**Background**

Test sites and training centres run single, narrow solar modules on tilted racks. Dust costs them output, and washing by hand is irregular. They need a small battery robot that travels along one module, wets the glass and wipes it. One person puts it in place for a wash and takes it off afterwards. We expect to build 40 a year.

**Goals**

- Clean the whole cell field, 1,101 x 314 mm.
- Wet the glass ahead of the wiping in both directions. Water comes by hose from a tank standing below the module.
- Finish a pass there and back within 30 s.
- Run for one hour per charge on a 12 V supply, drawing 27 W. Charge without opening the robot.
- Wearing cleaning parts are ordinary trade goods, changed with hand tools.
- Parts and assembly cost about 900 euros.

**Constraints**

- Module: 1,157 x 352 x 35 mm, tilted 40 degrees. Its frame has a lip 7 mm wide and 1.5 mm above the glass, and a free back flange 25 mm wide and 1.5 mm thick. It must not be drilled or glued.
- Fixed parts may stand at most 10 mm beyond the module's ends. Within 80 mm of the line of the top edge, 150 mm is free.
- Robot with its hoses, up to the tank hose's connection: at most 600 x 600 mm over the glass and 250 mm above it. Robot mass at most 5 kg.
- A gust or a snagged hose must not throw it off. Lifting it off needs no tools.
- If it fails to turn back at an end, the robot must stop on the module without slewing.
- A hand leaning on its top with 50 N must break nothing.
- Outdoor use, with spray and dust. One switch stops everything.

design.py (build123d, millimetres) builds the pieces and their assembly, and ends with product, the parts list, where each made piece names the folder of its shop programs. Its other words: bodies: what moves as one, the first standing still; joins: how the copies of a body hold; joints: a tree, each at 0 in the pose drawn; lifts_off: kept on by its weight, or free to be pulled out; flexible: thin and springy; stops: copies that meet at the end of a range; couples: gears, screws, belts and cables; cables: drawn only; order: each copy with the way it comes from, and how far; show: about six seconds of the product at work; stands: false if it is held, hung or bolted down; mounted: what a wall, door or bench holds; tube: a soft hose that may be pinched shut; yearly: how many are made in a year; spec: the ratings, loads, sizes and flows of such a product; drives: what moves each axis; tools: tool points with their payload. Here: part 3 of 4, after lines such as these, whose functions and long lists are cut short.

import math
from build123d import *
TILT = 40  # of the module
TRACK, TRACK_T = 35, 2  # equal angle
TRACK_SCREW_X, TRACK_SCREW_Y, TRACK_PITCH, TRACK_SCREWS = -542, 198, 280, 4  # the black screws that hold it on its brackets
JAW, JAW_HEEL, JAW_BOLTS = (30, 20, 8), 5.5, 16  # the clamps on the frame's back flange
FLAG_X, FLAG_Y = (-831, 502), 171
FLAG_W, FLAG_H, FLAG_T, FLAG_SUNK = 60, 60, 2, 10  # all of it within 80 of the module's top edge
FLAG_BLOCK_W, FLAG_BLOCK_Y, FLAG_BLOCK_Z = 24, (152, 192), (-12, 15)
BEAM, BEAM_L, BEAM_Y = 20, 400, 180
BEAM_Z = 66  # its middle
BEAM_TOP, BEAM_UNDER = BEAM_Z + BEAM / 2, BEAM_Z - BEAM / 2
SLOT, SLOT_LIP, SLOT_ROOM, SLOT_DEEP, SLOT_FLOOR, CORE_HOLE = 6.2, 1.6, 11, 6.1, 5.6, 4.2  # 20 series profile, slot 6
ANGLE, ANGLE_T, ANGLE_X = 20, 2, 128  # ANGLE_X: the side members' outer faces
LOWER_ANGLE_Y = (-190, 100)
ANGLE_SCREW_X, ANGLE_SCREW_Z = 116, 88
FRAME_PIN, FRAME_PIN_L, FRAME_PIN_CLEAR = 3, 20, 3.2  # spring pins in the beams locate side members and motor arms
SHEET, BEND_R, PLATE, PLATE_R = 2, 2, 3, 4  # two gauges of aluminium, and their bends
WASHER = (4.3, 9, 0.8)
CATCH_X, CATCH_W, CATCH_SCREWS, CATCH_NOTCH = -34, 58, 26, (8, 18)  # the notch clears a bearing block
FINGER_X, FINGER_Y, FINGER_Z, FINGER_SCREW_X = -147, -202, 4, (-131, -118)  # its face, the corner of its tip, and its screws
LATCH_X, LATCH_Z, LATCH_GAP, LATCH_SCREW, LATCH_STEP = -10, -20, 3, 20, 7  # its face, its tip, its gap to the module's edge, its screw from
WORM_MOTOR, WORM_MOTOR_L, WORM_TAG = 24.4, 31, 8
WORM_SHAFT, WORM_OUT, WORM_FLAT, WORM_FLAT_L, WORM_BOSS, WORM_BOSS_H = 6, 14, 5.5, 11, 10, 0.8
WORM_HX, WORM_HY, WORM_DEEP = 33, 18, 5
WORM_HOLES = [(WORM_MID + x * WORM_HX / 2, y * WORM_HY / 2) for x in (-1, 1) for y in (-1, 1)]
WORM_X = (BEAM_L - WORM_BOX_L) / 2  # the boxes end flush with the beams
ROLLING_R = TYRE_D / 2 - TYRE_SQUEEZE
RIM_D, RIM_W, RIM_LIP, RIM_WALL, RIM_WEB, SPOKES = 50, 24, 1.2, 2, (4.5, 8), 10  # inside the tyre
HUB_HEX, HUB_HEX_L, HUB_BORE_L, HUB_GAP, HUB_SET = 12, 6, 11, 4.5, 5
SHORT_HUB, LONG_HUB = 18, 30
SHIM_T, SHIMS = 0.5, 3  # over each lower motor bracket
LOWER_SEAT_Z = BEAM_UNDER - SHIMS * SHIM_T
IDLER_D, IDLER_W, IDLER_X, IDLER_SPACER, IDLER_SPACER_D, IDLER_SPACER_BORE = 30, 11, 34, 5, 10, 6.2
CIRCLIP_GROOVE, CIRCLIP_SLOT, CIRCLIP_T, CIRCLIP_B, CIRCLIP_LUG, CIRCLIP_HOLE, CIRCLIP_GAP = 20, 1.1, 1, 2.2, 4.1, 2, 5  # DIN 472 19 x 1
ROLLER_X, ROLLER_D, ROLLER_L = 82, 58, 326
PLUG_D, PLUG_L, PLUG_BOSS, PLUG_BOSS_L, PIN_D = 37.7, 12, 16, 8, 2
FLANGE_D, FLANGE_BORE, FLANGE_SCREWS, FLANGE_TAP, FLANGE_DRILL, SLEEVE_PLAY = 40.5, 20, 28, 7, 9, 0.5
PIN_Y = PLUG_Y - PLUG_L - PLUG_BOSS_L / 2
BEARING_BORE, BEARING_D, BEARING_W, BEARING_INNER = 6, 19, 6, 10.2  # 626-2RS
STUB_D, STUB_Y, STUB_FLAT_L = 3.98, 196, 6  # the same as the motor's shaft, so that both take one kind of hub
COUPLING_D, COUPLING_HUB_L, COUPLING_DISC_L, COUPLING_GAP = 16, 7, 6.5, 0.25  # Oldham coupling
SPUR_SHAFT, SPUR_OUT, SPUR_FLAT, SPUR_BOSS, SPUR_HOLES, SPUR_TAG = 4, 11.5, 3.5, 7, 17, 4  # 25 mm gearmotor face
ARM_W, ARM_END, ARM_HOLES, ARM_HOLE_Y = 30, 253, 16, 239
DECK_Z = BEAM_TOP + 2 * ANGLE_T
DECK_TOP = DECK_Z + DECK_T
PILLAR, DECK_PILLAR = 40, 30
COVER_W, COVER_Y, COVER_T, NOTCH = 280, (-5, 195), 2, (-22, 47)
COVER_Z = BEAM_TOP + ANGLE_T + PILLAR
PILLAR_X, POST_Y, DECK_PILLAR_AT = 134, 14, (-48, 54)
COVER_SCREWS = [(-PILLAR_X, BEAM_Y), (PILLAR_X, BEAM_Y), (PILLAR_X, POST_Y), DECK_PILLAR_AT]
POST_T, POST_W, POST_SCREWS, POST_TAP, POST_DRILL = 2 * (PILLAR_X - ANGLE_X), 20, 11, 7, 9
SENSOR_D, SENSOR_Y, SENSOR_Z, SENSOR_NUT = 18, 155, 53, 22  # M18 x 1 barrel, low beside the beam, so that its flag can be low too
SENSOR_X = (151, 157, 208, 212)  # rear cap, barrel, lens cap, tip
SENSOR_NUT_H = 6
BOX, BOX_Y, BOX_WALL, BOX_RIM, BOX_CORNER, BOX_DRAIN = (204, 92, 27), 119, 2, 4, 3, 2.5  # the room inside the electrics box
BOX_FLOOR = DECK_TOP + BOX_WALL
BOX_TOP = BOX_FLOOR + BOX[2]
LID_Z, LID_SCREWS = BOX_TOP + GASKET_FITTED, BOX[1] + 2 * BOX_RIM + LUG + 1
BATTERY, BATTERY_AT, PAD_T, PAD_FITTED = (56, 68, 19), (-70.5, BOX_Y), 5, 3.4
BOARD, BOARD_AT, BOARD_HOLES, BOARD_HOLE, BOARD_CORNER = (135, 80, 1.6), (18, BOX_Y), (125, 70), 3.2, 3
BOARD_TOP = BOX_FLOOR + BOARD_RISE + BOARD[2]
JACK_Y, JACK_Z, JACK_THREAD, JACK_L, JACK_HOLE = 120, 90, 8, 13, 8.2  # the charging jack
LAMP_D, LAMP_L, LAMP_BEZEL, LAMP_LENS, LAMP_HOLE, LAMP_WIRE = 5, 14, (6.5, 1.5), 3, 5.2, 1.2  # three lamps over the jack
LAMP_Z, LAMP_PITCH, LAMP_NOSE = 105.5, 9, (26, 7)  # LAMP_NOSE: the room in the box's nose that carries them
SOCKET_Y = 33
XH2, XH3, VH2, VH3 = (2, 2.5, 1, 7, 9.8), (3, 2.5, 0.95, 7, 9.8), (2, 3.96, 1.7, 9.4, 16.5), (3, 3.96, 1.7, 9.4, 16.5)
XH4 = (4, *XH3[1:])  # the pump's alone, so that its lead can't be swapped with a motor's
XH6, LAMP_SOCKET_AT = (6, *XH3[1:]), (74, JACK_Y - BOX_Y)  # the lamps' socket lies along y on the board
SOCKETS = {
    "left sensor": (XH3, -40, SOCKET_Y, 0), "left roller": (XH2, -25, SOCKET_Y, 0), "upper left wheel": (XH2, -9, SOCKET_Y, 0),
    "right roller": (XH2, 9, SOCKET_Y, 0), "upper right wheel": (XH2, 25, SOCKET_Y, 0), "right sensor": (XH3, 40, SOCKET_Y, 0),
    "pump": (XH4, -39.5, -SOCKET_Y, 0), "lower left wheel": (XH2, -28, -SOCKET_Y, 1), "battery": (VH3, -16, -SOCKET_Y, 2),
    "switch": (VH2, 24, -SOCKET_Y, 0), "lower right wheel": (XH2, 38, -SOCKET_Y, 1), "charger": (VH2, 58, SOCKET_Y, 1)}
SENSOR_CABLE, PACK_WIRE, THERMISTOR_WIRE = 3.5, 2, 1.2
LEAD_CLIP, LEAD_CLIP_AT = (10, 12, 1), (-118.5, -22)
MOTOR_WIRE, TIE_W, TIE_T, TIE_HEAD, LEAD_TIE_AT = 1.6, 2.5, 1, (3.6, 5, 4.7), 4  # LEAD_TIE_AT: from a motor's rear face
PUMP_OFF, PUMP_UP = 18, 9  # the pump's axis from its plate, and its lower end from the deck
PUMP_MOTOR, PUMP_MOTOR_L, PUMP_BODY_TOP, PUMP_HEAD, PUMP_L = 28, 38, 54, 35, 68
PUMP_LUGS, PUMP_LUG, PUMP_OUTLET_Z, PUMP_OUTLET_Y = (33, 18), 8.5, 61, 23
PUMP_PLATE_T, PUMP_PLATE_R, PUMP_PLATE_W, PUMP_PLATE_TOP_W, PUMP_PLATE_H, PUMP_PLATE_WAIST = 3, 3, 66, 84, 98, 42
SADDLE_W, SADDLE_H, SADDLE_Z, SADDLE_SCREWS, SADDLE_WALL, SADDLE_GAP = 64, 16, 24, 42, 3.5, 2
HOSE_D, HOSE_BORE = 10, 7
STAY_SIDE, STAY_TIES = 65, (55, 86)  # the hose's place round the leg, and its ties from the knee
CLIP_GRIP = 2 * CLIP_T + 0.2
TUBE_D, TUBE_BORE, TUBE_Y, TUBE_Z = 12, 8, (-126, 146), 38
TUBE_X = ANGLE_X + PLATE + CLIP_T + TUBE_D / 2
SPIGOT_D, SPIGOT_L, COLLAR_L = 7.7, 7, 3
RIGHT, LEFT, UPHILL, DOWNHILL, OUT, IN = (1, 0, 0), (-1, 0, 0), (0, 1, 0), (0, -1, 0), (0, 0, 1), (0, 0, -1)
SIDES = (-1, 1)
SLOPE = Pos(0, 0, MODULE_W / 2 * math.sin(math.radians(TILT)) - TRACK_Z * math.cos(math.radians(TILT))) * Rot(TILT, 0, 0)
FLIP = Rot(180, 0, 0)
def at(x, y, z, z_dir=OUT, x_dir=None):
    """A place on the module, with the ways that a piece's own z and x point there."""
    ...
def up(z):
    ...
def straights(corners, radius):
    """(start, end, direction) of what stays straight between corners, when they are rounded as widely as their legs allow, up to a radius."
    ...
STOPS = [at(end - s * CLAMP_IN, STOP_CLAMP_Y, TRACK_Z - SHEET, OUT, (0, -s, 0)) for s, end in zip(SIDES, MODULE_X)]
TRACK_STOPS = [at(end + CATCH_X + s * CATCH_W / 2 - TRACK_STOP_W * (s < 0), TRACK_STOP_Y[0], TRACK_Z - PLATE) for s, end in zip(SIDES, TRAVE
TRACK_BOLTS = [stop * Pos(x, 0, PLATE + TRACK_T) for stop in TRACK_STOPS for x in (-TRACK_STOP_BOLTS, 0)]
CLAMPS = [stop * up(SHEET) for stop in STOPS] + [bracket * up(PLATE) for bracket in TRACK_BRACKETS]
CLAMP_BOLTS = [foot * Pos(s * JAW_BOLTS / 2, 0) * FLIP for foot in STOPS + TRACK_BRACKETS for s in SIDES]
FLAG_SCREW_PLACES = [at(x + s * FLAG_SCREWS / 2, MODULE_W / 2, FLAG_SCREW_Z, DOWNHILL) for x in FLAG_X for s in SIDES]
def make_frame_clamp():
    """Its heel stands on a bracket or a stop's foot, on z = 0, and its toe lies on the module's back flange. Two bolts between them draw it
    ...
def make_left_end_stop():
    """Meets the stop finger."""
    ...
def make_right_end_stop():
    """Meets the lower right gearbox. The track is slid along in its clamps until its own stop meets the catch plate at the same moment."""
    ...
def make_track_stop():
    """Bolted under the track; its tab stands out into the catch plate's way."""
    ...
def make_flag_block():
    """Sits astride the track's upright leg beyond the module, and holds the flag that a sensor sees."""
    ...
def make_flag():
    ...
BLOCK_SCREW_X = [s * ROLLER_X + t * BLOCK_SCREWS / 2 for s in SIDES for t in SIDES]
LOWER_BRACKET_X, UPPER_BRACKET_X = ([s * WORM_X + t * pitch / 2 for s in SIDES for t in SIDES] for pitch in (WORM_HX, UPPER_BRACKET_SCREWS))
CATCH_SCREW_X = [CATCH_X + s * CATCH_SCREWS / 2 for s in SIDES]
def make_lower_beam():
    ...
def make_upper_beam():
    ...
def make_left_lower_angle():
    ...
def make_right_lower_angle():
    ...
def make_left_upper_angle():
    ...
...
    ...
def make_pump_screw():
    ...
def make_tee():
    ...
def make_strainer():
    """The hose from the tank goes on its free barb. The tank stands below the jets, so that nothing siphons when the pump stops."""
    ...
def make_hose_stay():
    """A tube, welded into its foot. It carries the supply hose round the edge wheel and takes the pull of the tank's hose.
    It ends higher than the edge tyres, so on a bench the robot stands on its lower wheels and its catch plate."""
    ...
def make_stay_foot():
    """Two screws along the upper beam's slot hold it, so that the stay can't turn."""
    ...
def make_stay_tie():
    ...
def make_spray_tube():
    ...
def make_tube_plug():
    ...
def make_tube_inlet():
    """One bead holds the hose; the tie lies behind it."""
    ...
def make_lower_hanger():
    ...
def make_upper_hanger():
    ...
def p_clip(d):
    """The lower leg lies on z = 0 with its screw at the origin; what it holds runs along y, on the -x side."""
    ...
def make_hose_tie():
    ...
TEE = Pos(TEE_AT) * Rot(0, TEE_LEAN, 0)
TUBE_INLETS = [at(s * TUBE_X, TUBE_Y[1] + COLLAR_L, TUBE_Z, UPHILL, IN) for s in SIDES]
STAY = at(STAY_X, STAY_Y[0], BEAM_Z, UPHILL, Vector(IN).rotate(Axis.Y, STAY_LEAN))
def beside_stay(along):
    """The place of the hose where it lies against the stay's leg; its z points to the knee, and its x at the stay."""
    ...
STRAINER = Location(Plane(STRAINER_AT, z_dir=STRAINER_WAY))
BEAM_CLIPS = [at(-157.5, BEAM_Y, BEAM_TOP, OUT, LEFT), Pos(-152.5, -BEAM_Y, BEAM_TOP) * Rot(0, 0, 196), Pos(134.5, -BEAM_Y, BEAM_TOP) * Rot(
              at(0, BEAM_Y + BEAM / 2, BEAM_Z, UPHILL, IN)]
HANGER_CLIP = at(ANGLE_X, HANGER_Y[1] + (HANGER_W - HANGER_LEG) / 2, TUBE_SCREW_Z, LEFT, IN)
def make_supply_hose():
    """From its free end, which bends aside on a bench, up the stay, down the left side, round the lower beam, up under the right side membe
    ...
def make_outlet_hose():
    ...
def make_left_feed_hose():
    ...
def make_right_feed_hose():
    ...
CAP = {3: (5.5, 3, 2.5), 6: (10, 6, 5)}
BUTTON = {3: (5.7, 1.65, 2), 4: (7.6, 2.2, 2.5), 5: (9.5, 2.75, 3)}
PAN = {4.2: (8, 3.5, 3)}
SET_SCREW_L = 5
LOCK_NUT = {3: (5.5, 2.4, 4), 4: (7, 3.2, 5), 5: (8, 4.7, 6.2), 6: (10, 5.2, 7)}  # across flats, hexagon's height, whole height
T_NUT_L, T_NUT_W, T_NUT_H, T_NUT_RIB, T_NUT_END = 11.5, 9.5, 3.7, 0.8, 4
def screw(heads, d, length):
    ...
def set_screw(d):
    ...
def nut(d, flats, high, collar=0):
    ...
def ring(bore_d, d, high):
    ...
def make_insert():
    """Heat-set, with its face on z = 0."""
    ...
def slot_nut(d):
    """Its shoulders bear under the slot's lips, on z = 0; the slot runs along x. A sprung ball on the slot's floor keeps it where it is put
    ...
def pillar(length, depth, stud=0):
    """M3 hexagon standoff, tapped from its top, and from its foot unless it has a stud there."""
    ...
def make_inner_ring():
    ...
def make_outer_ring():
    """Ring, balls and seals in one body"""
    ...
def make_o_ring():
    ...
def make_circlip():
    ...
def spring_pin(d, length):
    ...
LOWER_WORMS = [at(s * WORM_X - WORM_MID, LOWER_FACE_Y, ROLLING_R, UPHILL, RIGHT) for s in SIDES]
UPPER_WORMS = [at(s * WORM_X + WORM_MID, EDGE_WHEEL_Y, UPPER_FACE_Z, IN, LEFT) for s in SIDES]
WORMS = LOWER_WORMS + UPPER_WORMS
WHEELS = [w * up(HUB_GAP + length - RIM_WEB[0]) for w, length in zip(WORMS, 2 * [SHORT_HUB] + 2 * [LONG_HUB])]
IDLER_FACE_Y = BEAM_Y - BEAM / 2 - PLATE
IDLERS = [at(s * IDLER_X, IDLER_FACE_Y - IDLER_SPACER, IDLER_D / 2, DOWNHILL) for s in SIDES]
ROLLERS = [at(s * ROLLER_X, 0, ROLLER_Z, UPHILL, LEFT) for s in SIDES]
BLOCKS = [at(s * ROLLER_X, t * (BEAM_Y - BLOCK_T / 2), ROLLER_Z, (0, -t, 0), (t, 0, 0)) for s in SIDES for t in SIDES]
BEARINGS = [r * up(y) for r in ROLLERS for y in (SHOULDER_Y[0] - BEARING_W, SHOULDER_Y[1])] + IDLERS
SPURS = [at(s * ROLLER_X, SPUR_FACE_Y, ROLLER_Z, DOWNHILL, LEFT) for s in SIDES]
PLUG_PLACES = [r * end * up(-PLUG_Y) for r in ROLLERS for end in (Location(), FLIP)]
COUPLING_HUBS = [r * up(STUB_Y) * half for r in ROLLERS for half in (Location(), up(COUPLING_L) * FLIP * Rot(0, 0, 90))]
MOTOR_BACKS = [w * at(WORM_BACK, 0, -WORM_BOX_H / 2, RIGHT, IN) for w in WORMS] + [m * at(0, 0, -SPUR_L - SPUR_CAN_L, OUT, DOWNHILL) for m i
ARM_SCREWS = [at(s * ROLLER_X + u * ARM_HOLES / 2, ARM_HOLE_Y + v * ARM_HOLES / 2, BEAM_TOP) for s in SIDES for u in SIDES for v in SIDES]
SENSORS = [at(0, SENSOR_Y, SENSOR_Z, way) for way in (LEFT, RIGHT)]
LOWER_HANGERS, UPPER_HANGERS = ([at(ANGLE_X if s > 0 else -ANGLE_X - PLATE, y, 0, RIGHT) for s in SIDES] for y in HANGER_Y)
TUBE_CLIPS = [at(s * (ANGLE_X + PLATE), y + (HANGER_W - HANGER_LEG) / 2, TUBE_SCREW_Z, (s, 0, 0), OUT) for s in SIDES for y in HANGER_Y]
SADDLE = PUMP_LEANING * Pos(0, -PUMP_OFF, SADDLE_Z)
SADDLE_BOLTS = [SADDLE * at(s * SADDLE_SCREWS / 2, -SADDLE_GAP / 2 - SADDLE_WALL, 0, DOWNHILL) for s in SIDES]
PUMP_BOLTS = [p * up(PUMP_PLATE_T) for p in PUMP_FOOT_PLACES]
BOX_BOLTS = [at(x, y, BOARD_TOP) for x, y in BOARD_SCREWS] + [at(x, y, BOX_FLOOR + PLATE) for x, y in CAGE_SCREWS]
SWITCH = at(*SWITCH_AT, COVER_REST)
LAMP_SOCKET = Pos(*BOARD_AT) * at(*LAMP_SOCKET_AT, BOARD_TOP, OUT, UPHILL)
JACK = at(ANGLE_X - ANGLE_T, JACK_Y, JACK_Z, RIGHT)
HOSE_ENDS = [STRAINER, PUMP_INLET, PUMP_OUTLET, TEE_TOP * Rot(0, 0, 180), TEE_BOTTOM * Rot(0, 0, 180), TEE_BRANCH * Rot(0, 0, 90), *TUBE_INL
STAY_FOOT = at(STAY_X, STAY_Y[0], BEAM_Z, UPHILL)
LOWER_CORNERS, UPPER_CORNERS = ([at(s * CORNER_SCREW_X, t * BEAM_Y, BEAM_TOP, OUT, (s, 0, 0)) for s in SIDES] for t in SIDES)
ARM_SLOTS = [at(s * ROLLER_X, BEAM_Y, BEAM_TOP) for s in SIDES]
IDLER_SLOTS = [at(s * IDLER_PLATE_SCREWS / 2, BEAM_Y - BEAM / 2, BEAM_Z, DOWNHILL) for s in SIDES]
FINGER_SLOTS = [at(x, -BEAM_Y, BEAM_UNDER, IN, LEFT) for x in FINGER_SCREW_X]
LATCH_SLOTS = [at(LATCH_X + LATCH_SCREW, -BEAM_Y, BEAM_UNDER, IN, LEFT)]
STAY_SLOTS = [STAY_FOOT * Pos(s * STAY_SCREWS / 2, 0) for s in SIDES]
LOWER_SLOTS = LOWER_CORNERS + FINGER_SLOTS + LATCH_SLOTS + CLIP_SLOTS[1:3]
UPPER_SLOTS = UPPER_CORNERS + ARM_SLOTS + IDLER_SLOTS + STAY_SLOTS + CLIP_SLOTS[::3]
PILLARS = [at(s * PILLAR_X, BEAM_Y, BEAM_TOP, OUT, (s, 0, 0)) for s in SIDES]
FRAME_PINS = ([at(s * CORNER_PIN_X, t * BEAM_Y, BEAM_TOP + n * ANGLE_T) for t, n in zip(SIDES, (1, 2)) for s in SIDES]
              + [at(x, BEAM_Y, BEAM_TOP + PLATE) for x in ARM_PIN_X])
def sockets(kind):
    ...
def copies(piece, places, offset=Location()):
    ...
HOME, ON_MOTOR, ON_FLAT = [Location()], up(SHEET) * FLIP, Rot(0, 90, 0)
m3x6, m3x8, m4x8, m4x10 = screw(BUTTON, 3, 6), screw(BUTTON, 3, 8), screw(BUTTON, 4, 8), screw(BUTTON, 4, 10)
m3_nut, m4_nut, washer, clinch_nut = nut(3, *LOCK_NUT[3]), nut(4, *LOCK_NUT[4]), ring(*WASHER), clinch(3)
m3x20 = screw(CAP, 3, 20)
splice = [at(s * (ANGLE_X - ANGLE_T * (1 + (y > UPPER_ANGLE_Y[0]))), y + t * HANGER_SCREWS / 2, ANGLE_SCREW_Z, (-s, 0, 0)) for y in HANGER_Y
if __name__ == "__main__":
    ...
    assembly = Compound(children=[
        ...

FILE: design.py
        *copies(make_left_end_stop(), STOPS[:1]),  # Left end stop
        *copies(make_right_end_stop(), STOPS[1:]),  # Right end stop
        *copies(make_frame_clamp(), CLAMPS),  # Frame clamp
        *copies(screw(BUTTON, 4, 12), CLAMP_BOLTS),  # Clamp bolt
        *copies(make_track_stop(), TRACK_STOPS),  # Track stop
        *copies(screw(BUTTON, 4, 12), TRACK_BOLTS),  # Stop bolt
        *copies(m4_nut, TRACK_BOLTS, up(-TRACK_T - PLATE) * FLIP),  # Stop nut
        *copies(make_flag_block(), [at(x, 0, 0) for x in FLAG_X]),  # Flag block
        *copies(screw(PAN, 4.2, 13), FLAG_SCREW_PLACES),  # Flag block screw
        *copies(make_flag(), [at(x - FLAG_T / 2, FLAG_Y, FLAG_BLOCK_Z[1] - FLAG_SUNK, RIGHT) for x in FLAG_X]),  # Flag

        *copies(make_lower_beam(), [at(0, -BEAM_Y, BEAM_Z)]),  # Lower beam
        *copies(make_upper_beam(), [at(0, BEAM_Y, BEAM_Z)]),  # Upper beam
        *copies(slot_nut(4), LOWER_SLOTS + UPPER_SLOTS, up(-SLOT_LIP)),  # Slot nut

        *copies(slot_nut(3), PILLARS, up(-SLOT_LIP)),  # Pillar nut
        *copies(spring_pin(FRAME_PIN, FRAME_PIN_L), FRAME_PINS, up(-FRAME_PIN_L / 2)),  # Frame pin
        *copies(make_left_lower_angle(), [at(-ANGLE_X, 0, BEAM_TOP)]),  # Left lower angle
        *copies(make_right_lower_angle(), [at(ANGLE_X, 0, BEAM_TOP)]),  # Right lower angle
        *copies(make_left_upper_angle(), [at(ANGLE_T - ANGLE_X, 0, BEAM_TOP + ANGLE_T)]),  # Left upper angle
        *copies(make_right_upper_angle(), [at(ANGLE_X - ANGLE_T, 0, BEAM_TOP + ANGLE_T)]),  # Right upper angle
        *copies(clinch_nut, [at(x, y, BEAM_TOP + ANGLE_T * (y > LOWER_ANGLE_Y[1]), IN) for x, y in DECK_SCREWS]),  # Deck nut
        *copies(make_packer(), UPPER_CORNERS),  # Packer
        *copies(screw(BUTTON, 4, 6), LOWER_CORNERS, up(ANGLE_T)),  # Lower corner screw
        *copies(m4x8, UPPER_CORNERS, up(2 * ANGLE_T)),  # Upper corner screw
        *copies(make_lower_hanger(), LOWER_HANGERS),  # Lower hanger
        *copies(make_upper_hanger(), UPPER_HANGERS),  # Upper hanger
        *copies(m3x6, splice[:4]),  # Hanger screw
        *copies(m3x8, splice[4:]),  # Splice screw
        *copies(make_catch_plate(), [at(CATCH_X, BEAM_Y, BEAM_UNDER, IN, LEFT)]),  # Catch plate
        *copies(clinch_nut, [at(x, BEAM_Y, BEAM_UNDER - PLATE, IN) for x in CATCH_SCREW_X]),  # Catch nut
        *copies(m3x20, [at(x, BEAM_Y, BEAM_TOP - SLOT_DEEP) for x in CATCH_SCREW_X]),  # Catch screw
        *copies(make_stop_finger(), [at(FINGER_X, -BEAM_Y, BEAM_UNDER, IN, DOWNHILL)]),  # Stop finger
        *copies(m4x8, FINGER_SLOTS, up(PLATE)),  # Finger screw
        *copies(make_latch(), [at(LATCH_X, -BEAM_Y, BEAM_UNDER, IN, DOWNHILL)]),  # Latch
        *copies(make_latch_screw(), LATCH_SLOTS, up(PLATE)),  # Latch screw

        *copies(make_lower_motor_bracket(), LOWER_WORMS, ON_MOTOR),  # Lower motor bracket
        *copies(make_shim(), [at(s * WORM_X, -BEAM_Y, LOWER_SEAT_Z + k * SHIM_T) for k in range(SHIMS) for s in SIDES]),  # Shim
        *copies(clinch_nut, [at(x, -BEAM_Y, LOWER_SEAT_Z - SHEET, IN) for x in LOWER_BRACKET_X] + [at(x, BEAM_Y, BEAM_UNDER - SHEET, IN) for x in UPPER_BRACKET_X]),  # Bracket nut
        *copies(m3x20, [at(x, -BEAM_Y, BEAM_TOP - SLOT_DEEP) for x in LOWER_BRACKET_X]),  # Lower bracket screw
        *copies(make_upper_motor_bracket(), UPPER_WORMS, ON_MOTOR),  # Upper motor bracket
        *copies(m3x20, [at(x, BEAM_Y, BEAM_TOP - SLOT_DEEP) for x in UPPER_BRACKET_X]),  # Upper bracket screw
        *copies(make_worm_gearbox(), WORMS),  # Worm gearbox
        *copies(make_worm_motor(), WORMS),  # Worm motor
        *copies(make_worm_tags(), WORMS),  # Worm motor tags
        *copies(make_worm_shaft(), WORMS),  # Worm shaft
        *copies(m3x6, [w * Pos(x, y, SHEET) for w in WORMS for x, y in WORM_HOLES]),  # Gearbox screw
        *copies(make_short_hub(), LOWER_WORMS, up(HUB_GAP)),  # Short hub
        *copies(make_long_hub(), UPPER_WORMS, up(HUB_GAP)),  # Long hub
        *copies(set_screw(4), WORMS, Pos(WORM_FLAT - WORM_SHAFT / 2 + SET_SCREW_L, 0, HUB_GAP + HUB_SET) * ON_FLAT),  # Hub set screw
        *copies(make_rim(), WHEELS),  # Rim
        *copies(make_tyre(), WHEELS),  # Tyre
        *copies(washer, WHEELS, up(RIM_WEB[1])),  # Wheel washer
        *copies(m4x10, WHEELS, up(RIM_WEB[1] + WASHER[2])),  # Wheel screw

        *copies(make_idler_plate(), [at(0, IDLER_FACE_Y + PLATE, IDLER_D / 2, DOWNHILL)]),  # Idler plate
        *copies(m4x8, IDLER_SLOTS, up(PLATE)),  # Idler plate screw
        *copies(make_idler(), IDLERS),  # Idler
        *copies(make_circlip(), IDLERS, up(-CIRCLIP_T)),  # Idler circlip
        *copies(ring(IDLER_SPACER_BORE, IDLER_SPACER_D, IDLER_SPACER), IDLERS, up(-IDLER_SPACER)),  # Idler spacer
        *copies(screw(CAP, 6, 25), IDLERS, up(BEARING_W)),  # Idler axle
        *copies(nut(6, *LOCK_NUT[6]), IDLERS, up(-IDLER_SPACER - PLATE) * FLIP),  # Idler nut

        *copies(make_roller_pile(), ROLLERS),  # Roller pile
        *copies(make_roller_core(), ROLLERS),  # Roller core
        *copies(make_roller_shaft(), ROLLERS),  # Roller shaft
        *copies(make_roller_plug(), PLUG_PLACES),  # Roller plug
        *copies(make_o_ring(), PLUG_PLACES, up(PLUG_L / 2)),  # Plug ring
        *copies(spring_pin(PIN_D, PLUG_BOSS), [r * up(s * PIN_Y) for r in ROLLERS for s in SIDES], ON_FLAT),  # Plug pin
        *copies(make_sleeve_flange(), PLUG_PLACES, FLIP),  # Sleeve flange
        *copies(m3x8, [p * FLIP * Pos(0, s * FLANGE_SCREWS / 2, SHEET) for p in PLUG_PLACES for s in SIDES]),  # Flange screw
        *copies(make_inner_ring(), BEARINGS),  # Bearing inner ring
        *copies(make_outer_ring(), BEARINGS),  # Bearing outer ring
        *copies(make_bearing_block(), BLOCKS),  # Bearing block
        *copies(m3x20, [at(x, t * BEAM_Y, BEAM_TOP - SLOT_DEEP) for t in SIDES for x in BLOCK_SCREW_X]),  # Block screw
        *copies(make_coupling_hub(), COUPLING_HUBS),  # Coupling hub
        *copies(set_screw(3), COUPLING_HUBS, Pos(SPUR_FLAT - SPUR_SHAFT / 2 + SET_SCREW_L, 0, COUPLING_HUB_L / 2) * ON_FLAT),  # Coupling set screw
        *copies(make_coupling_disc(), ROLLERS, up(STUB_Y + COUPLING_HUB_L + COUPLING_GAP)),  # Coupling disc
        *copies(make_roller_gearbox(), SPURS),  # Roller gearbox
        *copies(make_roller_motor(), SPURS),  # Roller motor
        *copies(make_roller_motor_shaft(), SPURS, Rot(0, 0, 90)),  # Roller motor shaft
        *copies(make_roller_motor_bracket(), SPURS, ON_MOTOR),  # Roller motor bracket
        *copies(m3x6, [m * Pos(s * SPUR_HOLES / 2, 0, SHEET) for m in SPURS for s in SIDES]),  # Roller motor screw
        *copies(clinch_nut, ARM_SCREWS, up(-SHEET) * FLIP),  # Arm nut
        *copies(make_motor_arm(), ARM_SLOTS),  # Motor arm
        *copies(m3x8, ARM_SCREWS, up(PLATE)),  # Arm screw
        *copies(m4x8, ARM_SLOTS, up(PLATE)),  # Arm slot screw
        *copies(make_lead_tie(), MOTOR_BACKS, up(LEAD_TIE_AT)),  # Lead tie
        *copies(make_lead_clip(), [at(*LEAD_CLIP_AT, DECK_Z)]),  # Lead clip

        *copies(make_sensor_holder(), [at(x, BEAM_Y, BEAM_Z, RIGHT) for x in (-BEAM_L / 2 - SHEET, BEAM_L / 2)]),  # Sensor holder
        *copies(screw(BUTTON, 5, 12), [at(s * (BEAM_L / 2 + SHEET), BEAM_Y, BEAM_Z, (s, 0, 0)) for s in SIDES]),  # Holder screw
        *copies(make_sensor_barrel(), SENSORS, up(SENSOR_X[1])),  # Sensor barrel
        *copies(make_sensor_rear_cap(), SENSORS, up(SENSOR_X[1])),  # Sensor rear cap
        *copies(make_sensor_lens_cap(), SENSORS, up(SENSOR_X[2])),  # Sensor lens cap
        *copies(nut(SENSOR_D, SENSOR_NUT, SENSOR_NUT_H), [s * up(x) for s in SENSORS for x in (BEAM_L / 2 - SENSOR_NUT_H, BEAM_L / 2 + SHEET)]),  # Sensor nut

        *copies(make_deck(), [at(0, 0, DECK_Z)]),  # Deck
        *copies(screw(BUTTON, 3, 10), [at(x, y, DECK_TOP) for x, y in DECK_SCREWS[::2]]),  # Lower deck screw
        *copies(m3x8, [at(x, y, DECK_TOP) for x, y in DECK_SCREWS[1::2]]),  # Upper deck screw
        *copies(make_electrics_box(), [at(0, BOX_Y, BOX_FLOOR)]),  # Electrics box
        *copies(make_insert(), LUGS),  # Box insert
        *copies(make_lid_gasket(), [at(0, BOX_Y, BOX_TOP)]),  # Lid gasket
        *copies(make_box_lid(), [at(0, BOX_Y, LID_Z)]),  # Box lid
        *copies(m3x6, LUGS, up(SHEET)),  # Lid screw
        *copies(screw(BUTTON, 3, 16), BOX_BOLTS),  # Box bolt
        *copies(screw(BUTTON, 3, 12), PUMP_BOLTS),  # Deck bolt
        *copies(m3_nut, [at(b.position.X, b.position.Y, DECK_Z, IN) for b in PUMP_BOLTS + BOX_BOLTS]),  # Deck bolt nut
        *copies(make_battery_pad(), [at(*BATTERY_AT, BOX_FLOOR)]),  # Battery pad
        *copies(make_battery(), [at(*BATTERY_AT, BOX_FLOOR + PAD_FITTED)]),  # Battery
        *copies(make_battery_cage(), [at(*BATTERY_AT, BOX_FLOOR)]),  # Battery cage
        *copies(make_board(), [at(*BOARD_AT, BOARD_TOP - BOARD[2])]),  # Controller board
        *copies(socket(XH2), sockets(XH2)),  # Motor socket
        *copies(plug(XH2), sockets(XH2)),  # Motor plug
        *copies(socket(XH4), sockets(XH4)),  # Pump socket
        *copies(plug(XH4), sockets(XH4)),  # Pump plug
        *copies(socket(XH3), sockets(XH3)),  # Sensor socket
        *copies(plug(XH3), sockets(XH3)),  # Sensor plug
        *copies(socket(VH2), sockets(VH2)),  # Power socket
        *copies(plug(VH2), sockets(VH2)),  # Power plug
        *copies(socket(VH3), sockets(VH3)),  # Pack socket
        *copies(plug(VH3), sockets(VH3)),  # Pack plug
        *copies(socket(XH6), [LAMP_SOCKET]),  # Lamp socket
        *copies(plug(XH6), [LAMP_SOCKET]),  # Lamp plug
        *copies(make_lamp(), LAMPS[:1]),  # Power lamp
        *copies(make_lamp(), LAMPS[1:2]),  # Charge lamp
        *copies(make_lamp(), LAMPS[2:]),  # Fault lamp
        *copies(make_jack(), [JACK]),  # Charging jack
        *copies(nut(JACK_THREAD, 13, 4), [JACK], up(-ANGLE_T) * FLIP),  # Jack nut
        *copies(make_jack_cap(), [JACK], up(2)),  # Jack cap

        *copies(pillar(PILLAR, 6, 6), PILLARS, up(ANGLE_T)),  # Cover pillar
        *copies(pillar(DECK_PILLAR, 8), [at(*DECK_PILLAR_AT, COVER_Z - DECK_PILLAR)]),  # Deck pillar
        *copies(ring(3.2, 6, COVER_Z - DECK_PILLAR - DECK_TOP), [at(*DECK_PILLAR_AT, DECK_TOP)]),  # Deck pillar spacer
        *copies(screw(BUTTON, 3, 12), [at(*DECK_PILLAR_AT, DECK_Z, IN)]),  # Deck pillar screw
        *copies(make_cover_post(), [at(PILLAR_X, POST_Y, COVER_Z)]),  # Cover post
        *copies(screw(BUTTON, 3, 10), [at(ANGLE_X - 2 * ANGLE_T, POST_Y + s * POST_SCREWS / 2, ANGLE_SCREW_Z, LEFT) for s in SIDES]),  # Post screw
        *copies(make_cover(), [at(0, 0, COVER_Z)]),  # Cover
        *copies(m3x6, [at(x, y, COVER_Z + COVER_T) for x, y in COVER_SCREWS]),  # Cover screw
        *copies(make_switch_housing(), [SWITCH]),  # Switch housing
        *copies(make_switch_rocker(), [SWITCH]),  # Switch rocker

        *copies(make_pump_plate(), [PUMP_BASE]),  # Pump plate
        *copies(make_pump_clamp(), [SADDLE]),  # Pump clamp
        *copies(screw(BUTTON, 3, 30), SADDLE_BOLTS),  # Saddle bolt
        *copies(m3_nut, SADDLE_BOLTS, up(-SADDLE_GAP / 2 - SADDLE_WALL - PUMP_OFF - PUMP_PLATE_T) * FLIP),  # Saddle nut
        *copies(make_pump_motor(), [PUMP]),  # Pump motor
        *copies(make_pump_rotor(), [PUMP]),  # Pump rotor
        *copies(make_pump_housing(), [PUMP]),  # Pump housing
        *copies(make_pump_head(), [PUMP]),  # Pump head
        *copies(make_pump_screw(), [PUMP * Pos(s * PUMP_LUGS[0] / 2, t * PUMP_LUGS[1] / 2, PUMP_L - 4.5) for s in SIDES for t in SIDES]),  # Pump head screw
        *copies(make_spray_tube(), [at(s * TUBE_X, 0, TUBE_Z) for s in SIDES]),  # Spray tube
        *copies(make_tube_plug(), [at(s * TUBE_X, TUBE_Y[0], TUBE_Z, DOWNHILL) for s in SIDES]),  # Tube plug
        *copies(make_tube_inlet(), TUBE_INLETS, up(-COLLAR_L)),  # Tube inlet
        *copies(p_clip(TUBE_D), TUBE_CLIPS),  # Tube clip
        *copies(screw(BUTTON, 4, 12), TUBE_CLIPS[:3], up(CLIP_GRIP)),  # Tube clip screw
        *copies(screw(BUTTON, 4, 16), TUBE_CLIPS[3:], up(CLIP_GRIP)),  # Two-clip screw
        *copies(m4_nut, TUBE_CLIPS[:3] + [TUBE_CLIPS[3] * up(-CLIP_GRIP)], up(-PLATE) * FLIP),  # Tube clip nut
        *copies(p_clip(HOSE_D), BEAM_CLIPS + [HANGER_CLIP]),  # Hose clip
        *copies(m4x8, BEAM_CLIPS, up(CLIP_GRIP)),  # Hose clip screw
        *copies(make_tee(), [TEE]),  # Tee
        *copies(make_strainer(), [STRAINER]),  # Strainer
        *copies(make_hose_stay(), [STAY]),  # Hose stay
        *copies(make_stay_foot(), [STAY_FOOT]),  # Stay foot
        *copies(m4x8, STAY_SLOTS, up(PLATE)),  # Stay screw
        *copies(make_stay_tie(), [beside_stay(along) for along in STAY_TIES]),  # Stay tie
        *copies(make_supply_hose(), HOME),  # Supply hose
        *copies(make_outlet_hose(), HOME),  # Outlet hose
        *copies(make_left_feed_hose(), HOME),  # Left feed hose
        *copies(make_right_feed_hose(), HOME),  # Right feed hose
        *copies(make_hose_tie(), HOSE_ENDS, up(3.5)),  # Hose tie
    ])


# ================================================================ product
RED, BLACK = "#8c1c28 plastic", "black plastic"


def spot(p):
    """A point on the module, in the room."""
    return [round(v, 3) for v in (SLOPE * Pos(p)).position]


def heading(v):
    return [round(c, 5) for c in (Rot(TILT, 0, 0) * Pos(v)).position]


def z_of(place):
    return place.z_axis.direction


def named(piece, *numbers):
    return [f"{piece}-{k}" for k in numbers or [1]]


def each(*pieces, k=1):
    return [f"{piece}-{k}" for piece in pieces]


def share(piece, k, count):
    """The copies that belong to the k-th unit, when each has so many."""
    return named(piece, *range((k - 1) * count + 1, k * count + 1))


def put(names, way=None, travel=40):
    names = [names] if isinstance(names, str) else names
    return {"put": names} if way is None else {"put": names, "from": heading(way), "travel": travel}


def group(name, *steps):
    return {"group": name, "steps": list(steps)}


def made(name, material, finish):
    return {name: {"folder": name.lower().replace(" ", "_"), "material": material, "finish": finish}}


def standard(size, *names, finish="stainless steel"):
    return {name: {"bought": size, "finish": finish} for name in names}


def unit(size, name, material, finish, grams, **more):
    return {name: {"bought": size, "material": material, "finish": finish, "grams": grams, **more}}


def thread(d, pitch, start, end, male=False):
    return {"male": male, "d": d, "pitch": pitch, "from": start, "to": end}


def hub_unit(name, length, grams):
    return unit(f"brass wheel coupler, 6 mm bore to 12 mm hexagon, {length} long, M4", name, "brass", "brass", grams,
                threads=[thread(4, 0.7, [0, 0, length], [0, 0, HUB_BORE_L]), thread(4, 0.7, [HUB_HEX / 2, 0, HUB_SET], [WORM_SHAFT / 2, 0, HUB_SET])])


def lead(d, finish, corners):
    """A cable through rounded corners."""
    ends = [(p, way) for start, end, way in straights(corners, 60) for p in (start, end)]
    points = [ends[0], *(b for a, b in zip(ends, ends[1:-1]) if min((b[0] - p).length for p in (a[0], ends[-1][0])) > 1), ends[-1]]
    return {"d": d, "finish": finish, "through": [["carriage", spot(p), heading(way)] for p, way in points]}


def plug_entry(name, z, pole=None):
    kind, x, y, _ = SOCKETS[name]
    x += BOARD_AT[0] + (0 if pole is None else poles(kind)[pole])
    return [Vector(x, BOARD_AT[1] + y, height) for height in (z, BOARD_TOP + kind[4])]


def way_in(name):
    """A corner before the box, both ends of the notch in its rim, and a corner over the plug."""
    d, side = lead_size(name)[0], math.copysign(1, SOCKETS[name][2])
    over = plug_entry(name, BOX_TOP - d / 2)[0]
    return [Vector(over.X, BOX_Y + side * (BOX[1] / 2 + y), over.Z) for y in (BOX_RIM + 4 + 3 * d, BOX_RIM, 0)] + [over]


def pair(name, starts, corners, colours=(RED, BLACK)):
    """Two wires side by side. starts: each one's own first corners, from its tag. The first wire is plus and ends on its socket's plus pole,
    after half a twist before the box if it arrives on the other side."""
    kind, _, _, plus = SOCKETS[name]
    spine = [starts[0][-1], *map(Vector, corners), *way_in(name)]
    beside = [(b - a).cross(Vector(OUT)).normalized() * MOTOR_WIRE / 2 for a, b in zip(spine, spine[2:])]
    side, k = math.copysign(1, (starts[0][-1] - starts[1][-1]).dot(beside[0])), len(corners) - 1
    run = [(corner, n * side) for corner, n in zip(spine[1:], beside)]
    if run[-1][1].X * poles(kind)[plus] < 0:
        a, leg = run[k - 1][0], run[k][0] - run[k - 1][0]
        n = leg.cross(Vector(OUT)).normalized() * side * MOTOR_WIRE / 2
        run[k:] = [(a + leg * 0.3, n), (a + leg * 0.5, leg.normalized().cross(n) * 1.5), (a + leg * 0.7, -n), *((corner, -m) for corner, m in run[k:])]
    return [lead(MOTOR_WIRE, colour, [*start, *(corner + n * s for corner, n in run), *plug_entry(name, spine[-1].Z, pole)])
            for s, pole, start, colour in zip((1, -1), (plus, kind[0] - 1 - plus), starts, colours)]


def sensor_cable(k, corners):
    name = f"{SIDE_NAMES[k]} sensor"
    return lead(SENSOR_CABLE, BLACK, [(SIDES[k] * SENSOR_X[0], SENSOR_Y, SENSOR_Z), *corners, *way_in(name), plug_entry(name, 0)[1]])


def pack_wire(pole, d, colour):
    """From the pack's side, over the motors' plugs, to its own."""
    x, y, z, top = BATTERY_AT[0] + BATTERY[0] / 2, BOX_Y - SOCKET_Y + 7 + 3 * pole, BOX_FLOOR + PAD_FITTED + BATTERY[2] / 2, LID_Z - 1.4
    return lead(d, colour, [(x, y, z), (x + 8, y, z), (x + 18, y, top), (x + 30, y, top), *plug_entry("battery", top, pole)])


def lamp_wire(pole):
    """From a lamp through the box's nose to the plug; each lamp's plus wire takes the first of its two poles."""
    start, end = (LAMPS[pole // 2] * Pos(SIDES[pole % 2] * LAMP_D / 6, 0, -LAMP_L)).position, (LAMP_SOCKET * Pos(poles(XH6)[pole], 0, XH6[4])).position
    return lead(LAMP_WIRE, (RED, BLACK)[pole % 2], [start, start + Vector(LEFT) * 6, (end.X, end.Y, LAMP_Z), end])


def from_tags(tags, way, length=9):
    return [[Vector(tag), Vector(tag) + Vector(way) * length] for tag in tags]


def under_tie(back, behind):
    """From the tags, plus first, to the can's crest, and along it under the tie."""
    crest, side = (WORM_MOTOR + MOTOR_WIRE) / 2, MOTOR_WIRE / 2
    return [[(back * Pos(p)).position for p in ((1.4, 8 * s, -behind), (crest - 4.4, s * (side + 2.7), -behind), (crest, s * side, -behind), (crest, s * side, 16))] for s in SIDES]

def wheel_leads(k, corners, **more):
    return pair(WHEEL_NAMES[k], under_tie(MOTOR_BACKS[k], WORM_TAG - 2), corners, **more)


def roller_leads(k, corners):
    x = SIDES[k] * ROLLER_X
    return pair(f"{SIDE_NAMES[k]} roller", under_tie(MOTOR_BACKS[k + 4], SPUR_TAG - 0.5), [(x, ARM_END + 6, 72), (x, ARM_END + 4, 84), (x, 238, 80.4), (x, 188, 80.4), *corners])


ANODISED, BARE, BLACKENED = "silver anodised aluminium", "aluminium", "blackened stainless steel"
MODULE = "framed solar panel 18 V 60 W, 1157 x 352 x 35"
WORM = "worm gear motor 12 V 30 rpm, 0.5 N m, 46 x 32, shaft 6 mm"
SPUR = "gear motor 25 mm JGA25-370, 12 V, 130 rpm, 0.1 N m, 45:1, shaft 4 mm"
PUMP_UNIT = "diaphragm water pump with motor 12 V 6 W, 2.5 l/min, 8 mm barbs"
SENSOR = "diffuse infrared proximity sensor M18, 5 V 25 mA, NPN, 30 to 800 mm"
SLEEVE = "paint roller sleeve 58 x 326, 8.5 mm pile on a 38 mm core"
WHEEL = "model car wheel 65 x 26, rubber tyre on a chromed rim, for a 12 mm hexagon"
ROCKER = "rectangular rocker switch 15 x 10.5, cut-out 13.5 x 8.5, 1-pole, 3 A"
WHEEL_SPEED, ROLLER_SPEED, PUMP_SPEED = 180, 780, 18000  # degrees a second
WHEEL_NAMES = ["lower left wheel", "lower right wheel", "upper left wheel", "upper right wheel"]
HUBS = named("Short hub", 1, 2) + named("Long hub", 1, 2)
BRACKETS = named("Lower motor bracket", 1, 2) + named("Upper motor bracket", 1, 2)
SIDE_NAMES = ["left", "right"]
PARTS_OF_MODULE = each("Module frame", "Module seal", "Module glass", "Module ribbons", "Module cells", "Module backsheet")
PLUGS = [("Motor", 6), ("Pump", 1), ("Sensor", 2), ("Power", 2), ("Pack", 1), ("Lamp", 1)]
LAMP_COLOURS = {"Power lamp": "green", "Charge lamp": "yellow", "Fault lamp": "red"}
HOSES = {"Supply hose": ("Strainer-1", "Pump head-1"), "Outlet hose": ("Pump head-1", "Tee-1"),
         "Left feed hose": ("Tee-1", "Tube inlet-1"), "Right feed hose": ("Tee-1", "Tube inlet-2")}


def wheel_drive(k):
    way, flat = z_of(WORMS[k - 1]), WORMS[k - 1].x_axis.direction
    return group(f"wheel drive {k}", put(BRACKETS[k - 1]), put(share("Bracket nut", k, 2), IN, 10),
                 put(each("Worm gearbox", "Worm motor", "Worm motor tags", "Worm shaft", k=k), -way, 70),
                 put(share("Gearbox screw", k, 4), way), put(HUBS[k - 1], way), put(f"Hub set screw-{k}", flat), put(each("Rim", "Tyre", k=k), way),
                 put(f"Wheel washer-{k}", way), put(f"Wheel screw-{k}", way))


def roller(k):
    ends = list(zip((2 * k - 1, 2 * k), (DOWNHILL, UPHILL)))
    return [group(f"roller {k}", put(f"Roller shaft-{k}"), *(put(f"Roller plug-{n}", way, 80) for n, way in ends), put(share("Plug pin", k, 2), LEFT),
                  *(put(f"Plug ring-{n}", way, 60) for n, way in ends), put(f"Sleeve flange-{2 * k}", UPHILL, 60), put(share("Flange screw", 2 * k, 2), UPHILL),
                  put(each("Roller pile", "Roller core", k=k), DOWNHILL, 360), put(f"Sleeve flange-{2 * k - 1}", DOWNHILL), put(share("Flange screw", 2 * k - 1, 2), DOWNHILL),
                  *(put(each("Bearing inner ring", "Bearing outer ring", k=n), way, 50) for n, way in ends), *(put(f"Bearing block-{n}", way, 50) for n, way in ends),
                  put(f"Coupling hub-{2 * k - 1}", UPHILL), put(f"Coupling set screw-{2 * k - 1}", LEFT)),
            group(f"roller drive {k}", put(f"Roller motor bracket-{k}"), put(share("Arm nut", k, 4), IN, 10),
                  put(each("Roller gearbox", "Roller motor", "Roller motor shaft", k=k), UPHILL, 60), put(share("Roller motor screw", k, 2), DOWNHILL),
                  put(f"Coupling hub-{2 * k}", DOWNHILL), put(f"Coupling set screw-{2 * k}", IN))]


def side_member(k):
    side, outward, inward = SIDE_NAMES[k - 1].title(), (SIDES[k - 1], 0, 0), (-SIDES[k - 1], 0, 0)
    post = [put("Cover post-1", outward), put(named("Post screw", 1, 2), inward)] * (k == 2)
    jack = [put("Charging jack-1", outward), put("Jack nut-1", inward), put("Jack cap-1", outward)] * (k == 2)
    clip_screws = named("Tube clip screw", 1, 2) if k == 1 else ["Tube clip screw-3", "Two-clip screw-1"]
    return [group(f"spray tube {k}", put(f"Spray tube-{k}"), put(f"Tube clip-{2 * k - 1}", DOWNHILL, 80), put(f"Tube clip-{2 * k}", UPHILL, 90),
                  put(f"Tube plug-{k}", DOWNHILL), put(f"Tube inlet-{k}", UPHILL)),
            group(f"upper angle {k}", put(f"{side} upper angle-1"), put(f"Deck nut-{2 * k}", IN), *jack),
            group(f"side member {k}", put(f"{side} lower angle-1"), put(f"Deck nut-{2 * k - 1}", IN), put(f"@upper angle {k}", OUT),
                  put(each("Lower hanger", "Upper hanger", k=k), outward), put(share("Hanger screw", k, 2) + share("Splice screw", k, 2), inward), *post,
                  put(f"@spray tube {k}", outward), put(clip_screws, outward), *[put("Hose clip-5", inward)] * (k == 2),
                  put(share("Tube clip nut", k, 2), inward))]


def hinge(name, place, **more):
    return {"name": name, "type": "hinge", "on": "carriage", "moves": name, "at": spot(place.position), "axis": heading(z_of(place)), **more}


def passes(*ends):
    """Wheels and idlers roll with the carriage, the rollers turn against them, and the pump runs all the while."""
    steps, x, clock = [], 0, 0
    for end in ends:
        seconds, x = abs(end - x) / (ROLLING_R * math.radians(WHEEL_SPEED)), end
        rolled, clock = math.degrees(x / ROLLING_R), clock + seconds
        move = {"travel": x, "pump": round(PUMP_SPEED * clock)} | {name: rolled for name in WHEEL_NAMES[:2]}
        for side in SIDE_NAMES:
            move |= {f"{side} idler": -math.degrees(2 * x / IDLER_D), f"{side} roller": -rolled * ROLLER_SPEED / WHEEL_SPEED}
        steps.append({"move": move, "seconds": round(seconds, 2), "steady": True})
    return steps


def named_in(steps):
    return [name for step in steps for name in (named_in(step["steps"]) if "group" in step else step["put"]) if not name.startswith("@")]


PUMP_FRONT = -PUMP.y_axis.direction

ROBOT_STEPS = [
    *[wheel_drive(k) for k in range(1, 5)],
    *[step for k in (1, 2) for step in roller(k) + side_member(k)],
    *[group(f"idler {k}", put(f"Idler-{k}"), put(each("Bearing inner ring", "Bearing outer ring", k=k + 4), UPHILL), put(f"Idler circlip-{k}", UPHILL)) for k in (1, 2)],
    group("idlers", put("Idler plate-1"), put(named("Idler spacer", 1, 2), DOWNHILL), put("@idler 1", DOWNHILL), put("@idler 2", DOWNHILL),
          put(named("Idler axle", 1, 2), DOWNHILL, 60), put(named("Idler nut", 1, 2), UPHILL)),
    *[group(f"sensor {k}", put(each("Sensor barrel", "Sensor rear cap", "Sensor lens cap", k=k)), put(f"Sensor nut-{2 * k - 1}", way), put(f"Sensor holder-{k}", way),
            put(f"Sensor nut-{2 * k}", way)) for k, way in ((1, LEFT), (2, RIGHT))],
    group("controller", put("Controller board-1"), put([s for kind, count in PLUGS for s in share(f"{kind} socket", 1, count)], OUT)),
    group("pump", put(each("Pump motor", "Pump rotor", "Pump housing", "Pump head") + share("Pump head screw", 1, 4)), put("Pump clamp-1", -z_of(PUMP))),
    group("box", put("Electrics box-1"), put(share("Box insert", 1, 6), OUT), put("Battery pad-1", OUT),
          put(each("Switch housing", "Switch rocker"), OUT), put(each(*LAMP_COLOURS), RIGHT)),
    group("lid", put("Box lid-1"), put("Lid gasket-1", IN)),
    group("deck", put("Deck-1"), put("Pump plate-1", OUT), put(named("Deck bolt", 1, 2), OUT), put(named("Deck bolt nut", 1, 2), IN),
          put("@pump", PUMP_FRONT, 60), put(named("Saddle bolt", 1, 2), PUMP_FRONT), put(named("Saddle nut", 1, 2), -PUMP_FRONT, 12),
          put("Deck pillar spacer-1", OUT), put("Deck pillar screw-1", IN), put("Deck pillar-1", OUT),
          put("@box", UPHILL, 120), put("@controller", OUT), put("Battery-1", OUT), put("Battery cage-1", OUT),
          put(share("Box bolt", 1, 6), OUT), put(named("Deck bolt nut", *range(3, 9)), IN)),
    group("catch", put("Catch plate-1"), put(named("Catch nut", 1, 2), IN, 10)),
    group("stay", put("Stay foot-1"), put("Hose stay-1", UPHILL)),
    group("upper beam", put("Upper beam-1"), put(named("Slot nut", *range(len(LOWER_SLOTS) + 1, len(LOWER_SLOTS + UPPER_SLOTS) + 1)) + named("Pillar nut", 1, 2), RIGHT, BEAM_L),
          put(named("Frame pin", *range(3, 9)), OUT), put(named("Packer", 1, 2), OUT), put(named("Cover pillar", 1, 2), OUT),
          put(named("Motor arm", 1, 2), OUT), put(named("Arm slot screw", 1, 2), OUT), put("@catch", IN), put(named("Catch screw", 1, 2), OUT),
          put("@idlers", DOWNHILL), put(named("Idler plate screw", 1, 2), DOWNHILL),
          put("@stay", UPHILL), put(named("Stay screw", 1, 2), UPHILL)),
    group("robot", put("Lower beam-1"), put(share("Slot nut", 1, len(LOWER_SLOTS)), RIGHT, BEAM_L), put(named("Frame pin", 1, 2), OUT),
          put("Stop finger-1", IN), put(named("Finger screw", 1, 2), IN),
          put("@side member 1", OUT, 80), put("@side member 2", OUT, 80), put(named("Lower corner screw", 1, 2), OUT),
          {"put": ["@upper beam"], "path": [heading(move) for move in ((0, 0, -6), (0, 100, 0))]}, put(named("Upper corner screw", 1, 2), OUT),
          put("@roller 1", IN, 60), put("@roller 2", IN, 60), put(share("Block screw", 1, 8), OUT),
          put(named("Coupling disc", 1, 2), UPHILL), put("@roller drive 1", UPHILL, 60), put("@roller drive 2", UPHILL, 60), put(share("Arm screw", 1, 8), OUT),
          put("@wheel drive 1", IN, 70), put("@wheel drive 2", IN, 70), *[put(share("Shim", k + 1, 2), DOWNHILL) for k in range(SHIMS)], put(share("Lower bracket screw", 1, 4), OUT),
          put("@wheel drive 3", IN, 70), put("@wheel drive 4", IN, 70), put(share("Upper bracket screw", 1, 4), OUT),
          put(named("Hose clip", 1, 2, 3), OUT), put(named("Hose clip screw", 1, 2, 3), OUT), put("Hose clip-4", UPHILL), put("Hose clip screw-4", UPHILL),
          put("@sensor 1", LEFT, 70), put("Holder screw-1", LEFT), put("@sensor 2", RIGHT, 70), put("Holder screw-2", RIGHT),
          put("@deck", OUT, 80), put(named("Lower deck screw", 1, 2) + named("Upper deck screw", 1, 2), OUT),
          put([s for kind, count in PLUGS for s in share(f"{kind} plug", 1, count)], OUT), {"put": share("Lead tie", 1, 6), "in_place": "tied"}, put("Lead clip-1", OUT),
          put("@lid", OUT), put(share("Lid screw", 1, 6), OUT),
          put("Tee-1", UPHILL), put("Strainer-1", -z_of(STRAINER)), {"put": each(*HOSES), "in_place": "threaded"},
          {"put": share("Hose tie", 1, 8) + named("Stay tie", 1, 2), "in_place": "tied"},
          {"put": ["Cover-1"], "path": [heading(move) for move in ((0, 1, 4), (COVER_W + 100, 0, 0))]}, put(share("Cover screw", 1, 4), OUT)),
]
SITE_STEPS = [
    *[group(f"track bracket {k}", put(f"Track bracket-{k}"), put(f"Track nut-{k}", IN, 10)) for k in range(1, TRACK_SCREWS + 1)],
    put(PARTS_OF_MODULE),
    *[{"put": [f"Frame clamp-{k}"], "path": [heading(clamp.y_axis.direction * -JAW[1]), heading((0, 0, -40))]} for k, clamp in enumerate(CLAMPS, 1)],
    put("Left end stop-1", LEFT, 60), put("Right end stop-1", RIGHT, 60), *[put(f"@track bracket {k}", IN) for k in range(1, TRACK_SCREWS + 1)],
    put(share("Clamp bolt", 1, len(CLAMP_BOLTS)), IN), put("Track-1", UPHILL), put(share("Track screw", 1, TRACK_SCREWS), OUT),
    put(named("Track stop", 1, 2), IN), put(share("Stop bolt", 1, 4), OUT), put(share("Stop nut", 1, 4), IN),
    put(named("Flag block", 1, 2), OUT), put(share("Flag block screw", 1, 4), DOWNHILL), put(named("Flag", 1, 2), OUT),
]
# The robot is set down a little uphill of its place, and its catch slides in under the track
HANG_ON = {"put": ["@robot"], "path": [heading(move) for move in ((0, 0, 2), (0, 10, 0), (0, 0, 160))]}
# The latch comes off before the robot does, and goes on after it
LATCH_STEPS = [put("Latch-1", DOWNHILL, 60), put("Latch screw-1", IN, 20)]
TURNING = {
    **{name: each("Worm shaft", "Hub set screw", "Rim", "Tyre", "Wheel washer", "Wheel screw", k=k) + [HUBS[k - 1]] for k, name in enumerate(WHEEL_NAMES, 1)},
    **{f"{side} roller": each("Roller pile", "Roller core", "Roller shaft", "Coupling disc", "Roller motor shaft", k=k)
       + [name for piece in ("Roller plug", "Plug ring", "Plug pin", "Sleeve flange", "Bearing inner ring", "Coupling hub", "Coupling set screw") for name in share(piece, k, 2)]
       + share("Flange screw", k, 4) for k, side in enumerate(SIDE_NAMES, 1)},
    **{f"{side} idler": [f"Idler-{k}", f"Idler circlip-{k}", f"Bearing outer ring-{k + 4}"] for k, side in enumerate(SIDE_NAMES, 1)},
    "pump": ["Pump rotor-1"], "switch": ["Switch rocker-1"]}
CARRIAGE = [name for name in named_in(ROBOT_STEPS + LATCH_STEPS) if not any(name in body for body in TURNING.values())]

product = {
    "name": "Twin-roller solar module cleaning robot",
    "yearly": 40,
    "pieces": {
        **unit(MODULE, "Module frame", "aluminium", ANODISED, 900, prop=True), **unit(MODULE, "Module glass", "glass", "clear", 3200, prop=True),
        **unit(MODULE, "Module ribbons", "copper", "tin", 25, prop=True), **unit(MODULE, "Module cells", "silicon", "#12161a paint", 160, prop=True),
        **unit(MODULE, "Module backsheet", "PET", "white plastic", 500, prop=True), **unit(MODULE, "Module seal", "silicone", "white rubber", 40, prop=True),
        **made("Track", "aluminium 6063-T6", ANODISED), **made("Track bracket", "aluminium 5052-H32", BARE), **made("Track stop", "aluminium 5052-H32", BARE),
        **made("Left end stop", "aluminium 5052-H32", BARE), **made("Right end stop", "aluminium 5052-H32", BARE), **made("Frame clamp", "aluminium 6061-T6", BARE),
        **made("Flag block", "PA12", "light grey plastic"), **made("Flag", "ASA", "#ebe2ea plastic"),

        **made("Lower beam", "aluminium 6063-T6", ANODISED), **made("Upper beam", "aluminium 6063-T6", ANODISED),
        **made("Left lower angle", "aluminium 6063-T6", ANODISED), **made("Right lower angle", "aluminium 6063-T6", ANODISED),
        **made("Left upper angle", "aluminium 6063-T6", ANODISED), **made("Right upper angle", "aluminium 6063-T6", ANODISED),
        **made("Packer", "aluminium 5052-H32", BARE), **made("Lower hanger", "aluminium 5052-H32", BARE), **made("Upper hanger", "aluminium 5052-H32", BARE),
        **made("Lower motor bracket", "aluminium 5052-H32", BARE), **made("Upper motor bracket", "aluminium 5052-H32", BARE),
        **made("Roller motor bracket", "aluminium 5052-H32", BARE), **made("Motor arm", "aluminium 5052-H32", BARE),
        **made("Idler plate", "aluminium 5052-H32", BARE), **made("Sensor holder", "aluminium 5052-H32", "black anodised aluminium"),
        **made("Catch plate", "aluminium 5052-H32", BARE), **made("Stop finger", "aluminium 5052-H32", BARE), **made("Shim", "aluminium 5052-H32", BARE),
        **made("Latch", "aluminium 5052-H32", BARE),
        **made("Idler", "acetal (POM)", "white plastic"), **made("Roller shaft", "stainless steel 303", "stainless steel"), **made("Roller plug", "acetal (POM)", "white plastic"),
        **made("Sleeve flange", "aluminium 5052-H32", BARE), **made("Bearing block", "aluminium 6061-T6", BARE),
        **made("Deck", "ASA", "#d8d4d8 plastic"), **made("Cover", "ASA", "#ebe2ea plastic"), **made("Cover post", "aluminium 6061-T6", BARE),
        **made("Electrics box", "PA12", "dark grey plastic"), **made("Lid gasket", "foam", "black foam"), **made("Box lid", "aluminium 5052-H32", BARE),
        **made("Battery pad", "foam", "black foam"), **made("Battery cage", "PA12", "black plastic"), **made("Controller board", "FR4", "green"),
        **made("Pump plate", "acrylic", "clear"), **made("Pump clamp", "PA12", "black plastic"),
        **made("Hose stay", "stainless steel 304", "stainless steel"), **made("Stay foot", "stainless steel 304", "stainless steel"),
        **made("Spray tube", "acrylic", "clear"), **made("Tube plug", "aluminium 6061-T6", BARE), **made("Tube inlet", "aluminium 6061-T6", BARE),

        **unit(WORM, "Worm gearbox", "zinc alloy", "zinc alloy", 95, threads=[thread(3, 0.5, [x, y, 0], [x, y, -WORM_DEEP]) for x, y in WORM_HOLES]),
        **unit(WORM, "Worm motor", "nickel steel", "nickel", 52), **unit(WORM, "Worm motor tags", "brass", "brass", 0.22), **unit(WORM, "Worm shaft", "steel", "steel", 8.6),
        **unit(SPUR, "Roller gearbox", "steel", "nickel", 38, threads=[thread(3, 0.5, [s * SPUR_HOLES / 2, 0, 0], [s * SPUR_HOLES / 2, 0, -WORM_DEEP]) for s in SIDES]),
        **unit(SPUR, "Roller motor", "steel", "dark grey paint", 52), **unit(SPUR, "Roller motor shaft", "steel", "steel", 2.2),
        **unit(PUMP_UNIT, "Pump motor", "steel", "nickel", 72), **unit(PUMP_UNIT, "Pump rotor", "steel", "steel", 5),
        **unit(PUMP_UNIT, "Pump housing", "ABS", "#d6c49c plastic", 16), **unit(PUMP_UNIT, "Pump head", "ABS", "#d6c49c plastic", 15),
        **unit(PUMP_UNIT, "Pump head screw", "stainless steel", "stainless steel", 0.14),
        **unit(WHEEL, "Rim", "ABS", "chrome", 13), **unit(WHEEL, "Tyre", "rubber", "black rubber", 22),
        **hub_unit("Short hub", SHORT_HUB, 15), **hub_unit("Long hub", LONG_HUB, 27),
        **unit("aluminium round spacer M6 x 5, plain, outside 10", "Idler spacer", "aluminium", BARE, 0.65),
        **unit("Oldham coupling hub 16 mm, bore 4, for an M3 set screw", "Coupling hub", "aluminium", BARE, 3.7,
               threads=[thread(3, 0.5, [COUPLING_D / 2, 0, COUPLING_HUB_L / 2], [SPUR_SHAFT / 2, 0, COUPLING_HUB_L / 2])]),
        **unit("Oldham coupling disc 16 mm, acetal, 0.7 N m", "Coupling disc", "acetal (POM)", "white plastic", 1.5),
        **unit(SLEEVE, "Roller pile", "fabric", "#c4ae86 fabric", 35), **unit(SLEEVE, "Roller core", "PP", "white plastic", 54),
        **unit(SENSOR, "Sensor barrel", "ABS", "#e08410 plastic", 14, threads=[thread(SENSOR_D, 1, [0, 0, 0], [0, 0, SENSOR_X[2] - SENSOR_X[1]], True)]),
        **unit(SENSOR, "Sensor rear cap", "ABS", "#1478aa plastic", 2), **unit(SENSOR, "Sensor lens cap", "PC", "black plastic", 1),
        **unit("panel nut M18 x 1, nylon, 22 across flats", "Sensor nut", "PA6", "black plastic", 1.1, threads=[thread(SENSOR_D, 1, [0, 0, 0], [0, 0, SENSOR_NUT_H])]),
        **unit(ROCKER, "Switch housing", "pa66", "black plastic", 1.4), **unit(ROCKER, "Switch rocker", "pa66", "#9c2030 plastic", 0.5),
        **unit("lithium-ion battery pack 3S 18650, 11.1 V 2.6 Ah, with 8 A protection board and 10k thermistor, three leads", "Battery", "PVC", "blue plastic", 150),
        **unit("JST XH socket B2B-XH-A, 3 A", "Motor socket", "PA6", "white plastic", 0.25), **unit("JST XH plug XHP-2, 3 A", "Motor plug", "PA6", "white plastic", 0.2),
        **unit("JST XH socket B4B-XH-A, 3 A", "Pump socket", "PA6", "white plastic", 0.4), **unit("JST XH plug XHP-4, 3 A", "Pump plug", "PA6", "white plastic", 0.35),
        **unit("JST XH socket B3B-XH-A, 3 A", "Sensor socket", "PA6", "white plastic", 0.3), **unit("JST XH plug XHP-3, 3 A", "Sensor plug", "PA6", "white plastic", 0.3),
        **unit("JST VH socket B2P-VH, 10 A", "Power socket", "PA6", "white plastic", 0.8), **unit("JST VH plug VHR-2N, 10 A", "Power plug", "PA6", "white plastic", 0.9),
        **unit("JST VH socket B3P-VH, 10 A", "Pack socket", "PA6", "white plastic", 1.2), **unit("JST VH plug VHR-3N, 10 A", "Pack plug", "PA6", "white plastic", 1.3),
        **unit("JST XH socket B6B-XH-A, 3 A", "Lamp socket", "PA6", "white plastic", 0.6), **unit("JST XH plug XHP-6, 3 A", "Lamp plug", "PA6", "white plastic", 0.5),
        **{name: {"bought": f"panel indicator lamp 5 mm, LED 2 V 20 mA, {colour}, with leads", "material": "PC", "finish": f"{colour} plastic", "grams": 0.4}
           for name, colour in LAMP_COLOURS.items()},
        **unit("silicone dust plug for a DC socket 5.5 x 2.1", "Jack cap", "silicone", "black rubber", 0.35),
        **{name: {"bought": "silicone hose 7 x 10", "material": "silicone", "finish": "#dcdadc plastic", "flexible": True, "tube": HOSE_D} for name in HOSES},
        **unit("barbed hose tee 8 mm", "Tee", "PP", "white plastic", 2.5), **unit("in-line water strainer, 8 mm barbs", "Strainer", "PP", "white plastic", 6),
        **unit("cable tie 2.5 x 100, nylon, 80 N", "Hose tie", "pa66", "natural white nylon", 0.3, flexible=True),
        **unit("cable tie 2.5 x 120, nylon, 80 N", "Stay tie", "pa66", "natural white nylon", 0.35, flexible=True),
        **unit("self-adhesive cable clip 10 x 12, nylon", "Lead clip", "pa66", "light grey plastic", 0.2),
        **unit("cable tie 2.5 x 160, nylon, 80 N", "Lead tie", "pa66", "black plastic", 0.45, flexible=True),
        **unit("nylon P-clip 10 mm, 10 wide, M4, natural", "Hose clip", "pa6", "natural white nylon", 0.85, flexible=True),
        **unit("nylon P-clip 12 mm, 10 wide, M4, natural", "Tube clip", "pa6", "natural white nylon", 0.95, flexible=True),
        **unit("T-slot nut for profile 20, slot 6, M4, with sprung ball, stainless", "Slot nut", "stainless steel", "stainless steel", 2.8, threads=[thread(4, 0.7, [0, 0, T_NUT_RIB], [0, 0, -T_NUT_H])]),
        **unit("T-slot nut for profile 20, slot 6, M3, with sprung ball, stainless", "Pillar nut", "stainless steel", "stainless steel", 3, threads=[thread(3, 0.5, [0, 0, T_NUT_RIB], [0, 0, -T_NUT_H])]),
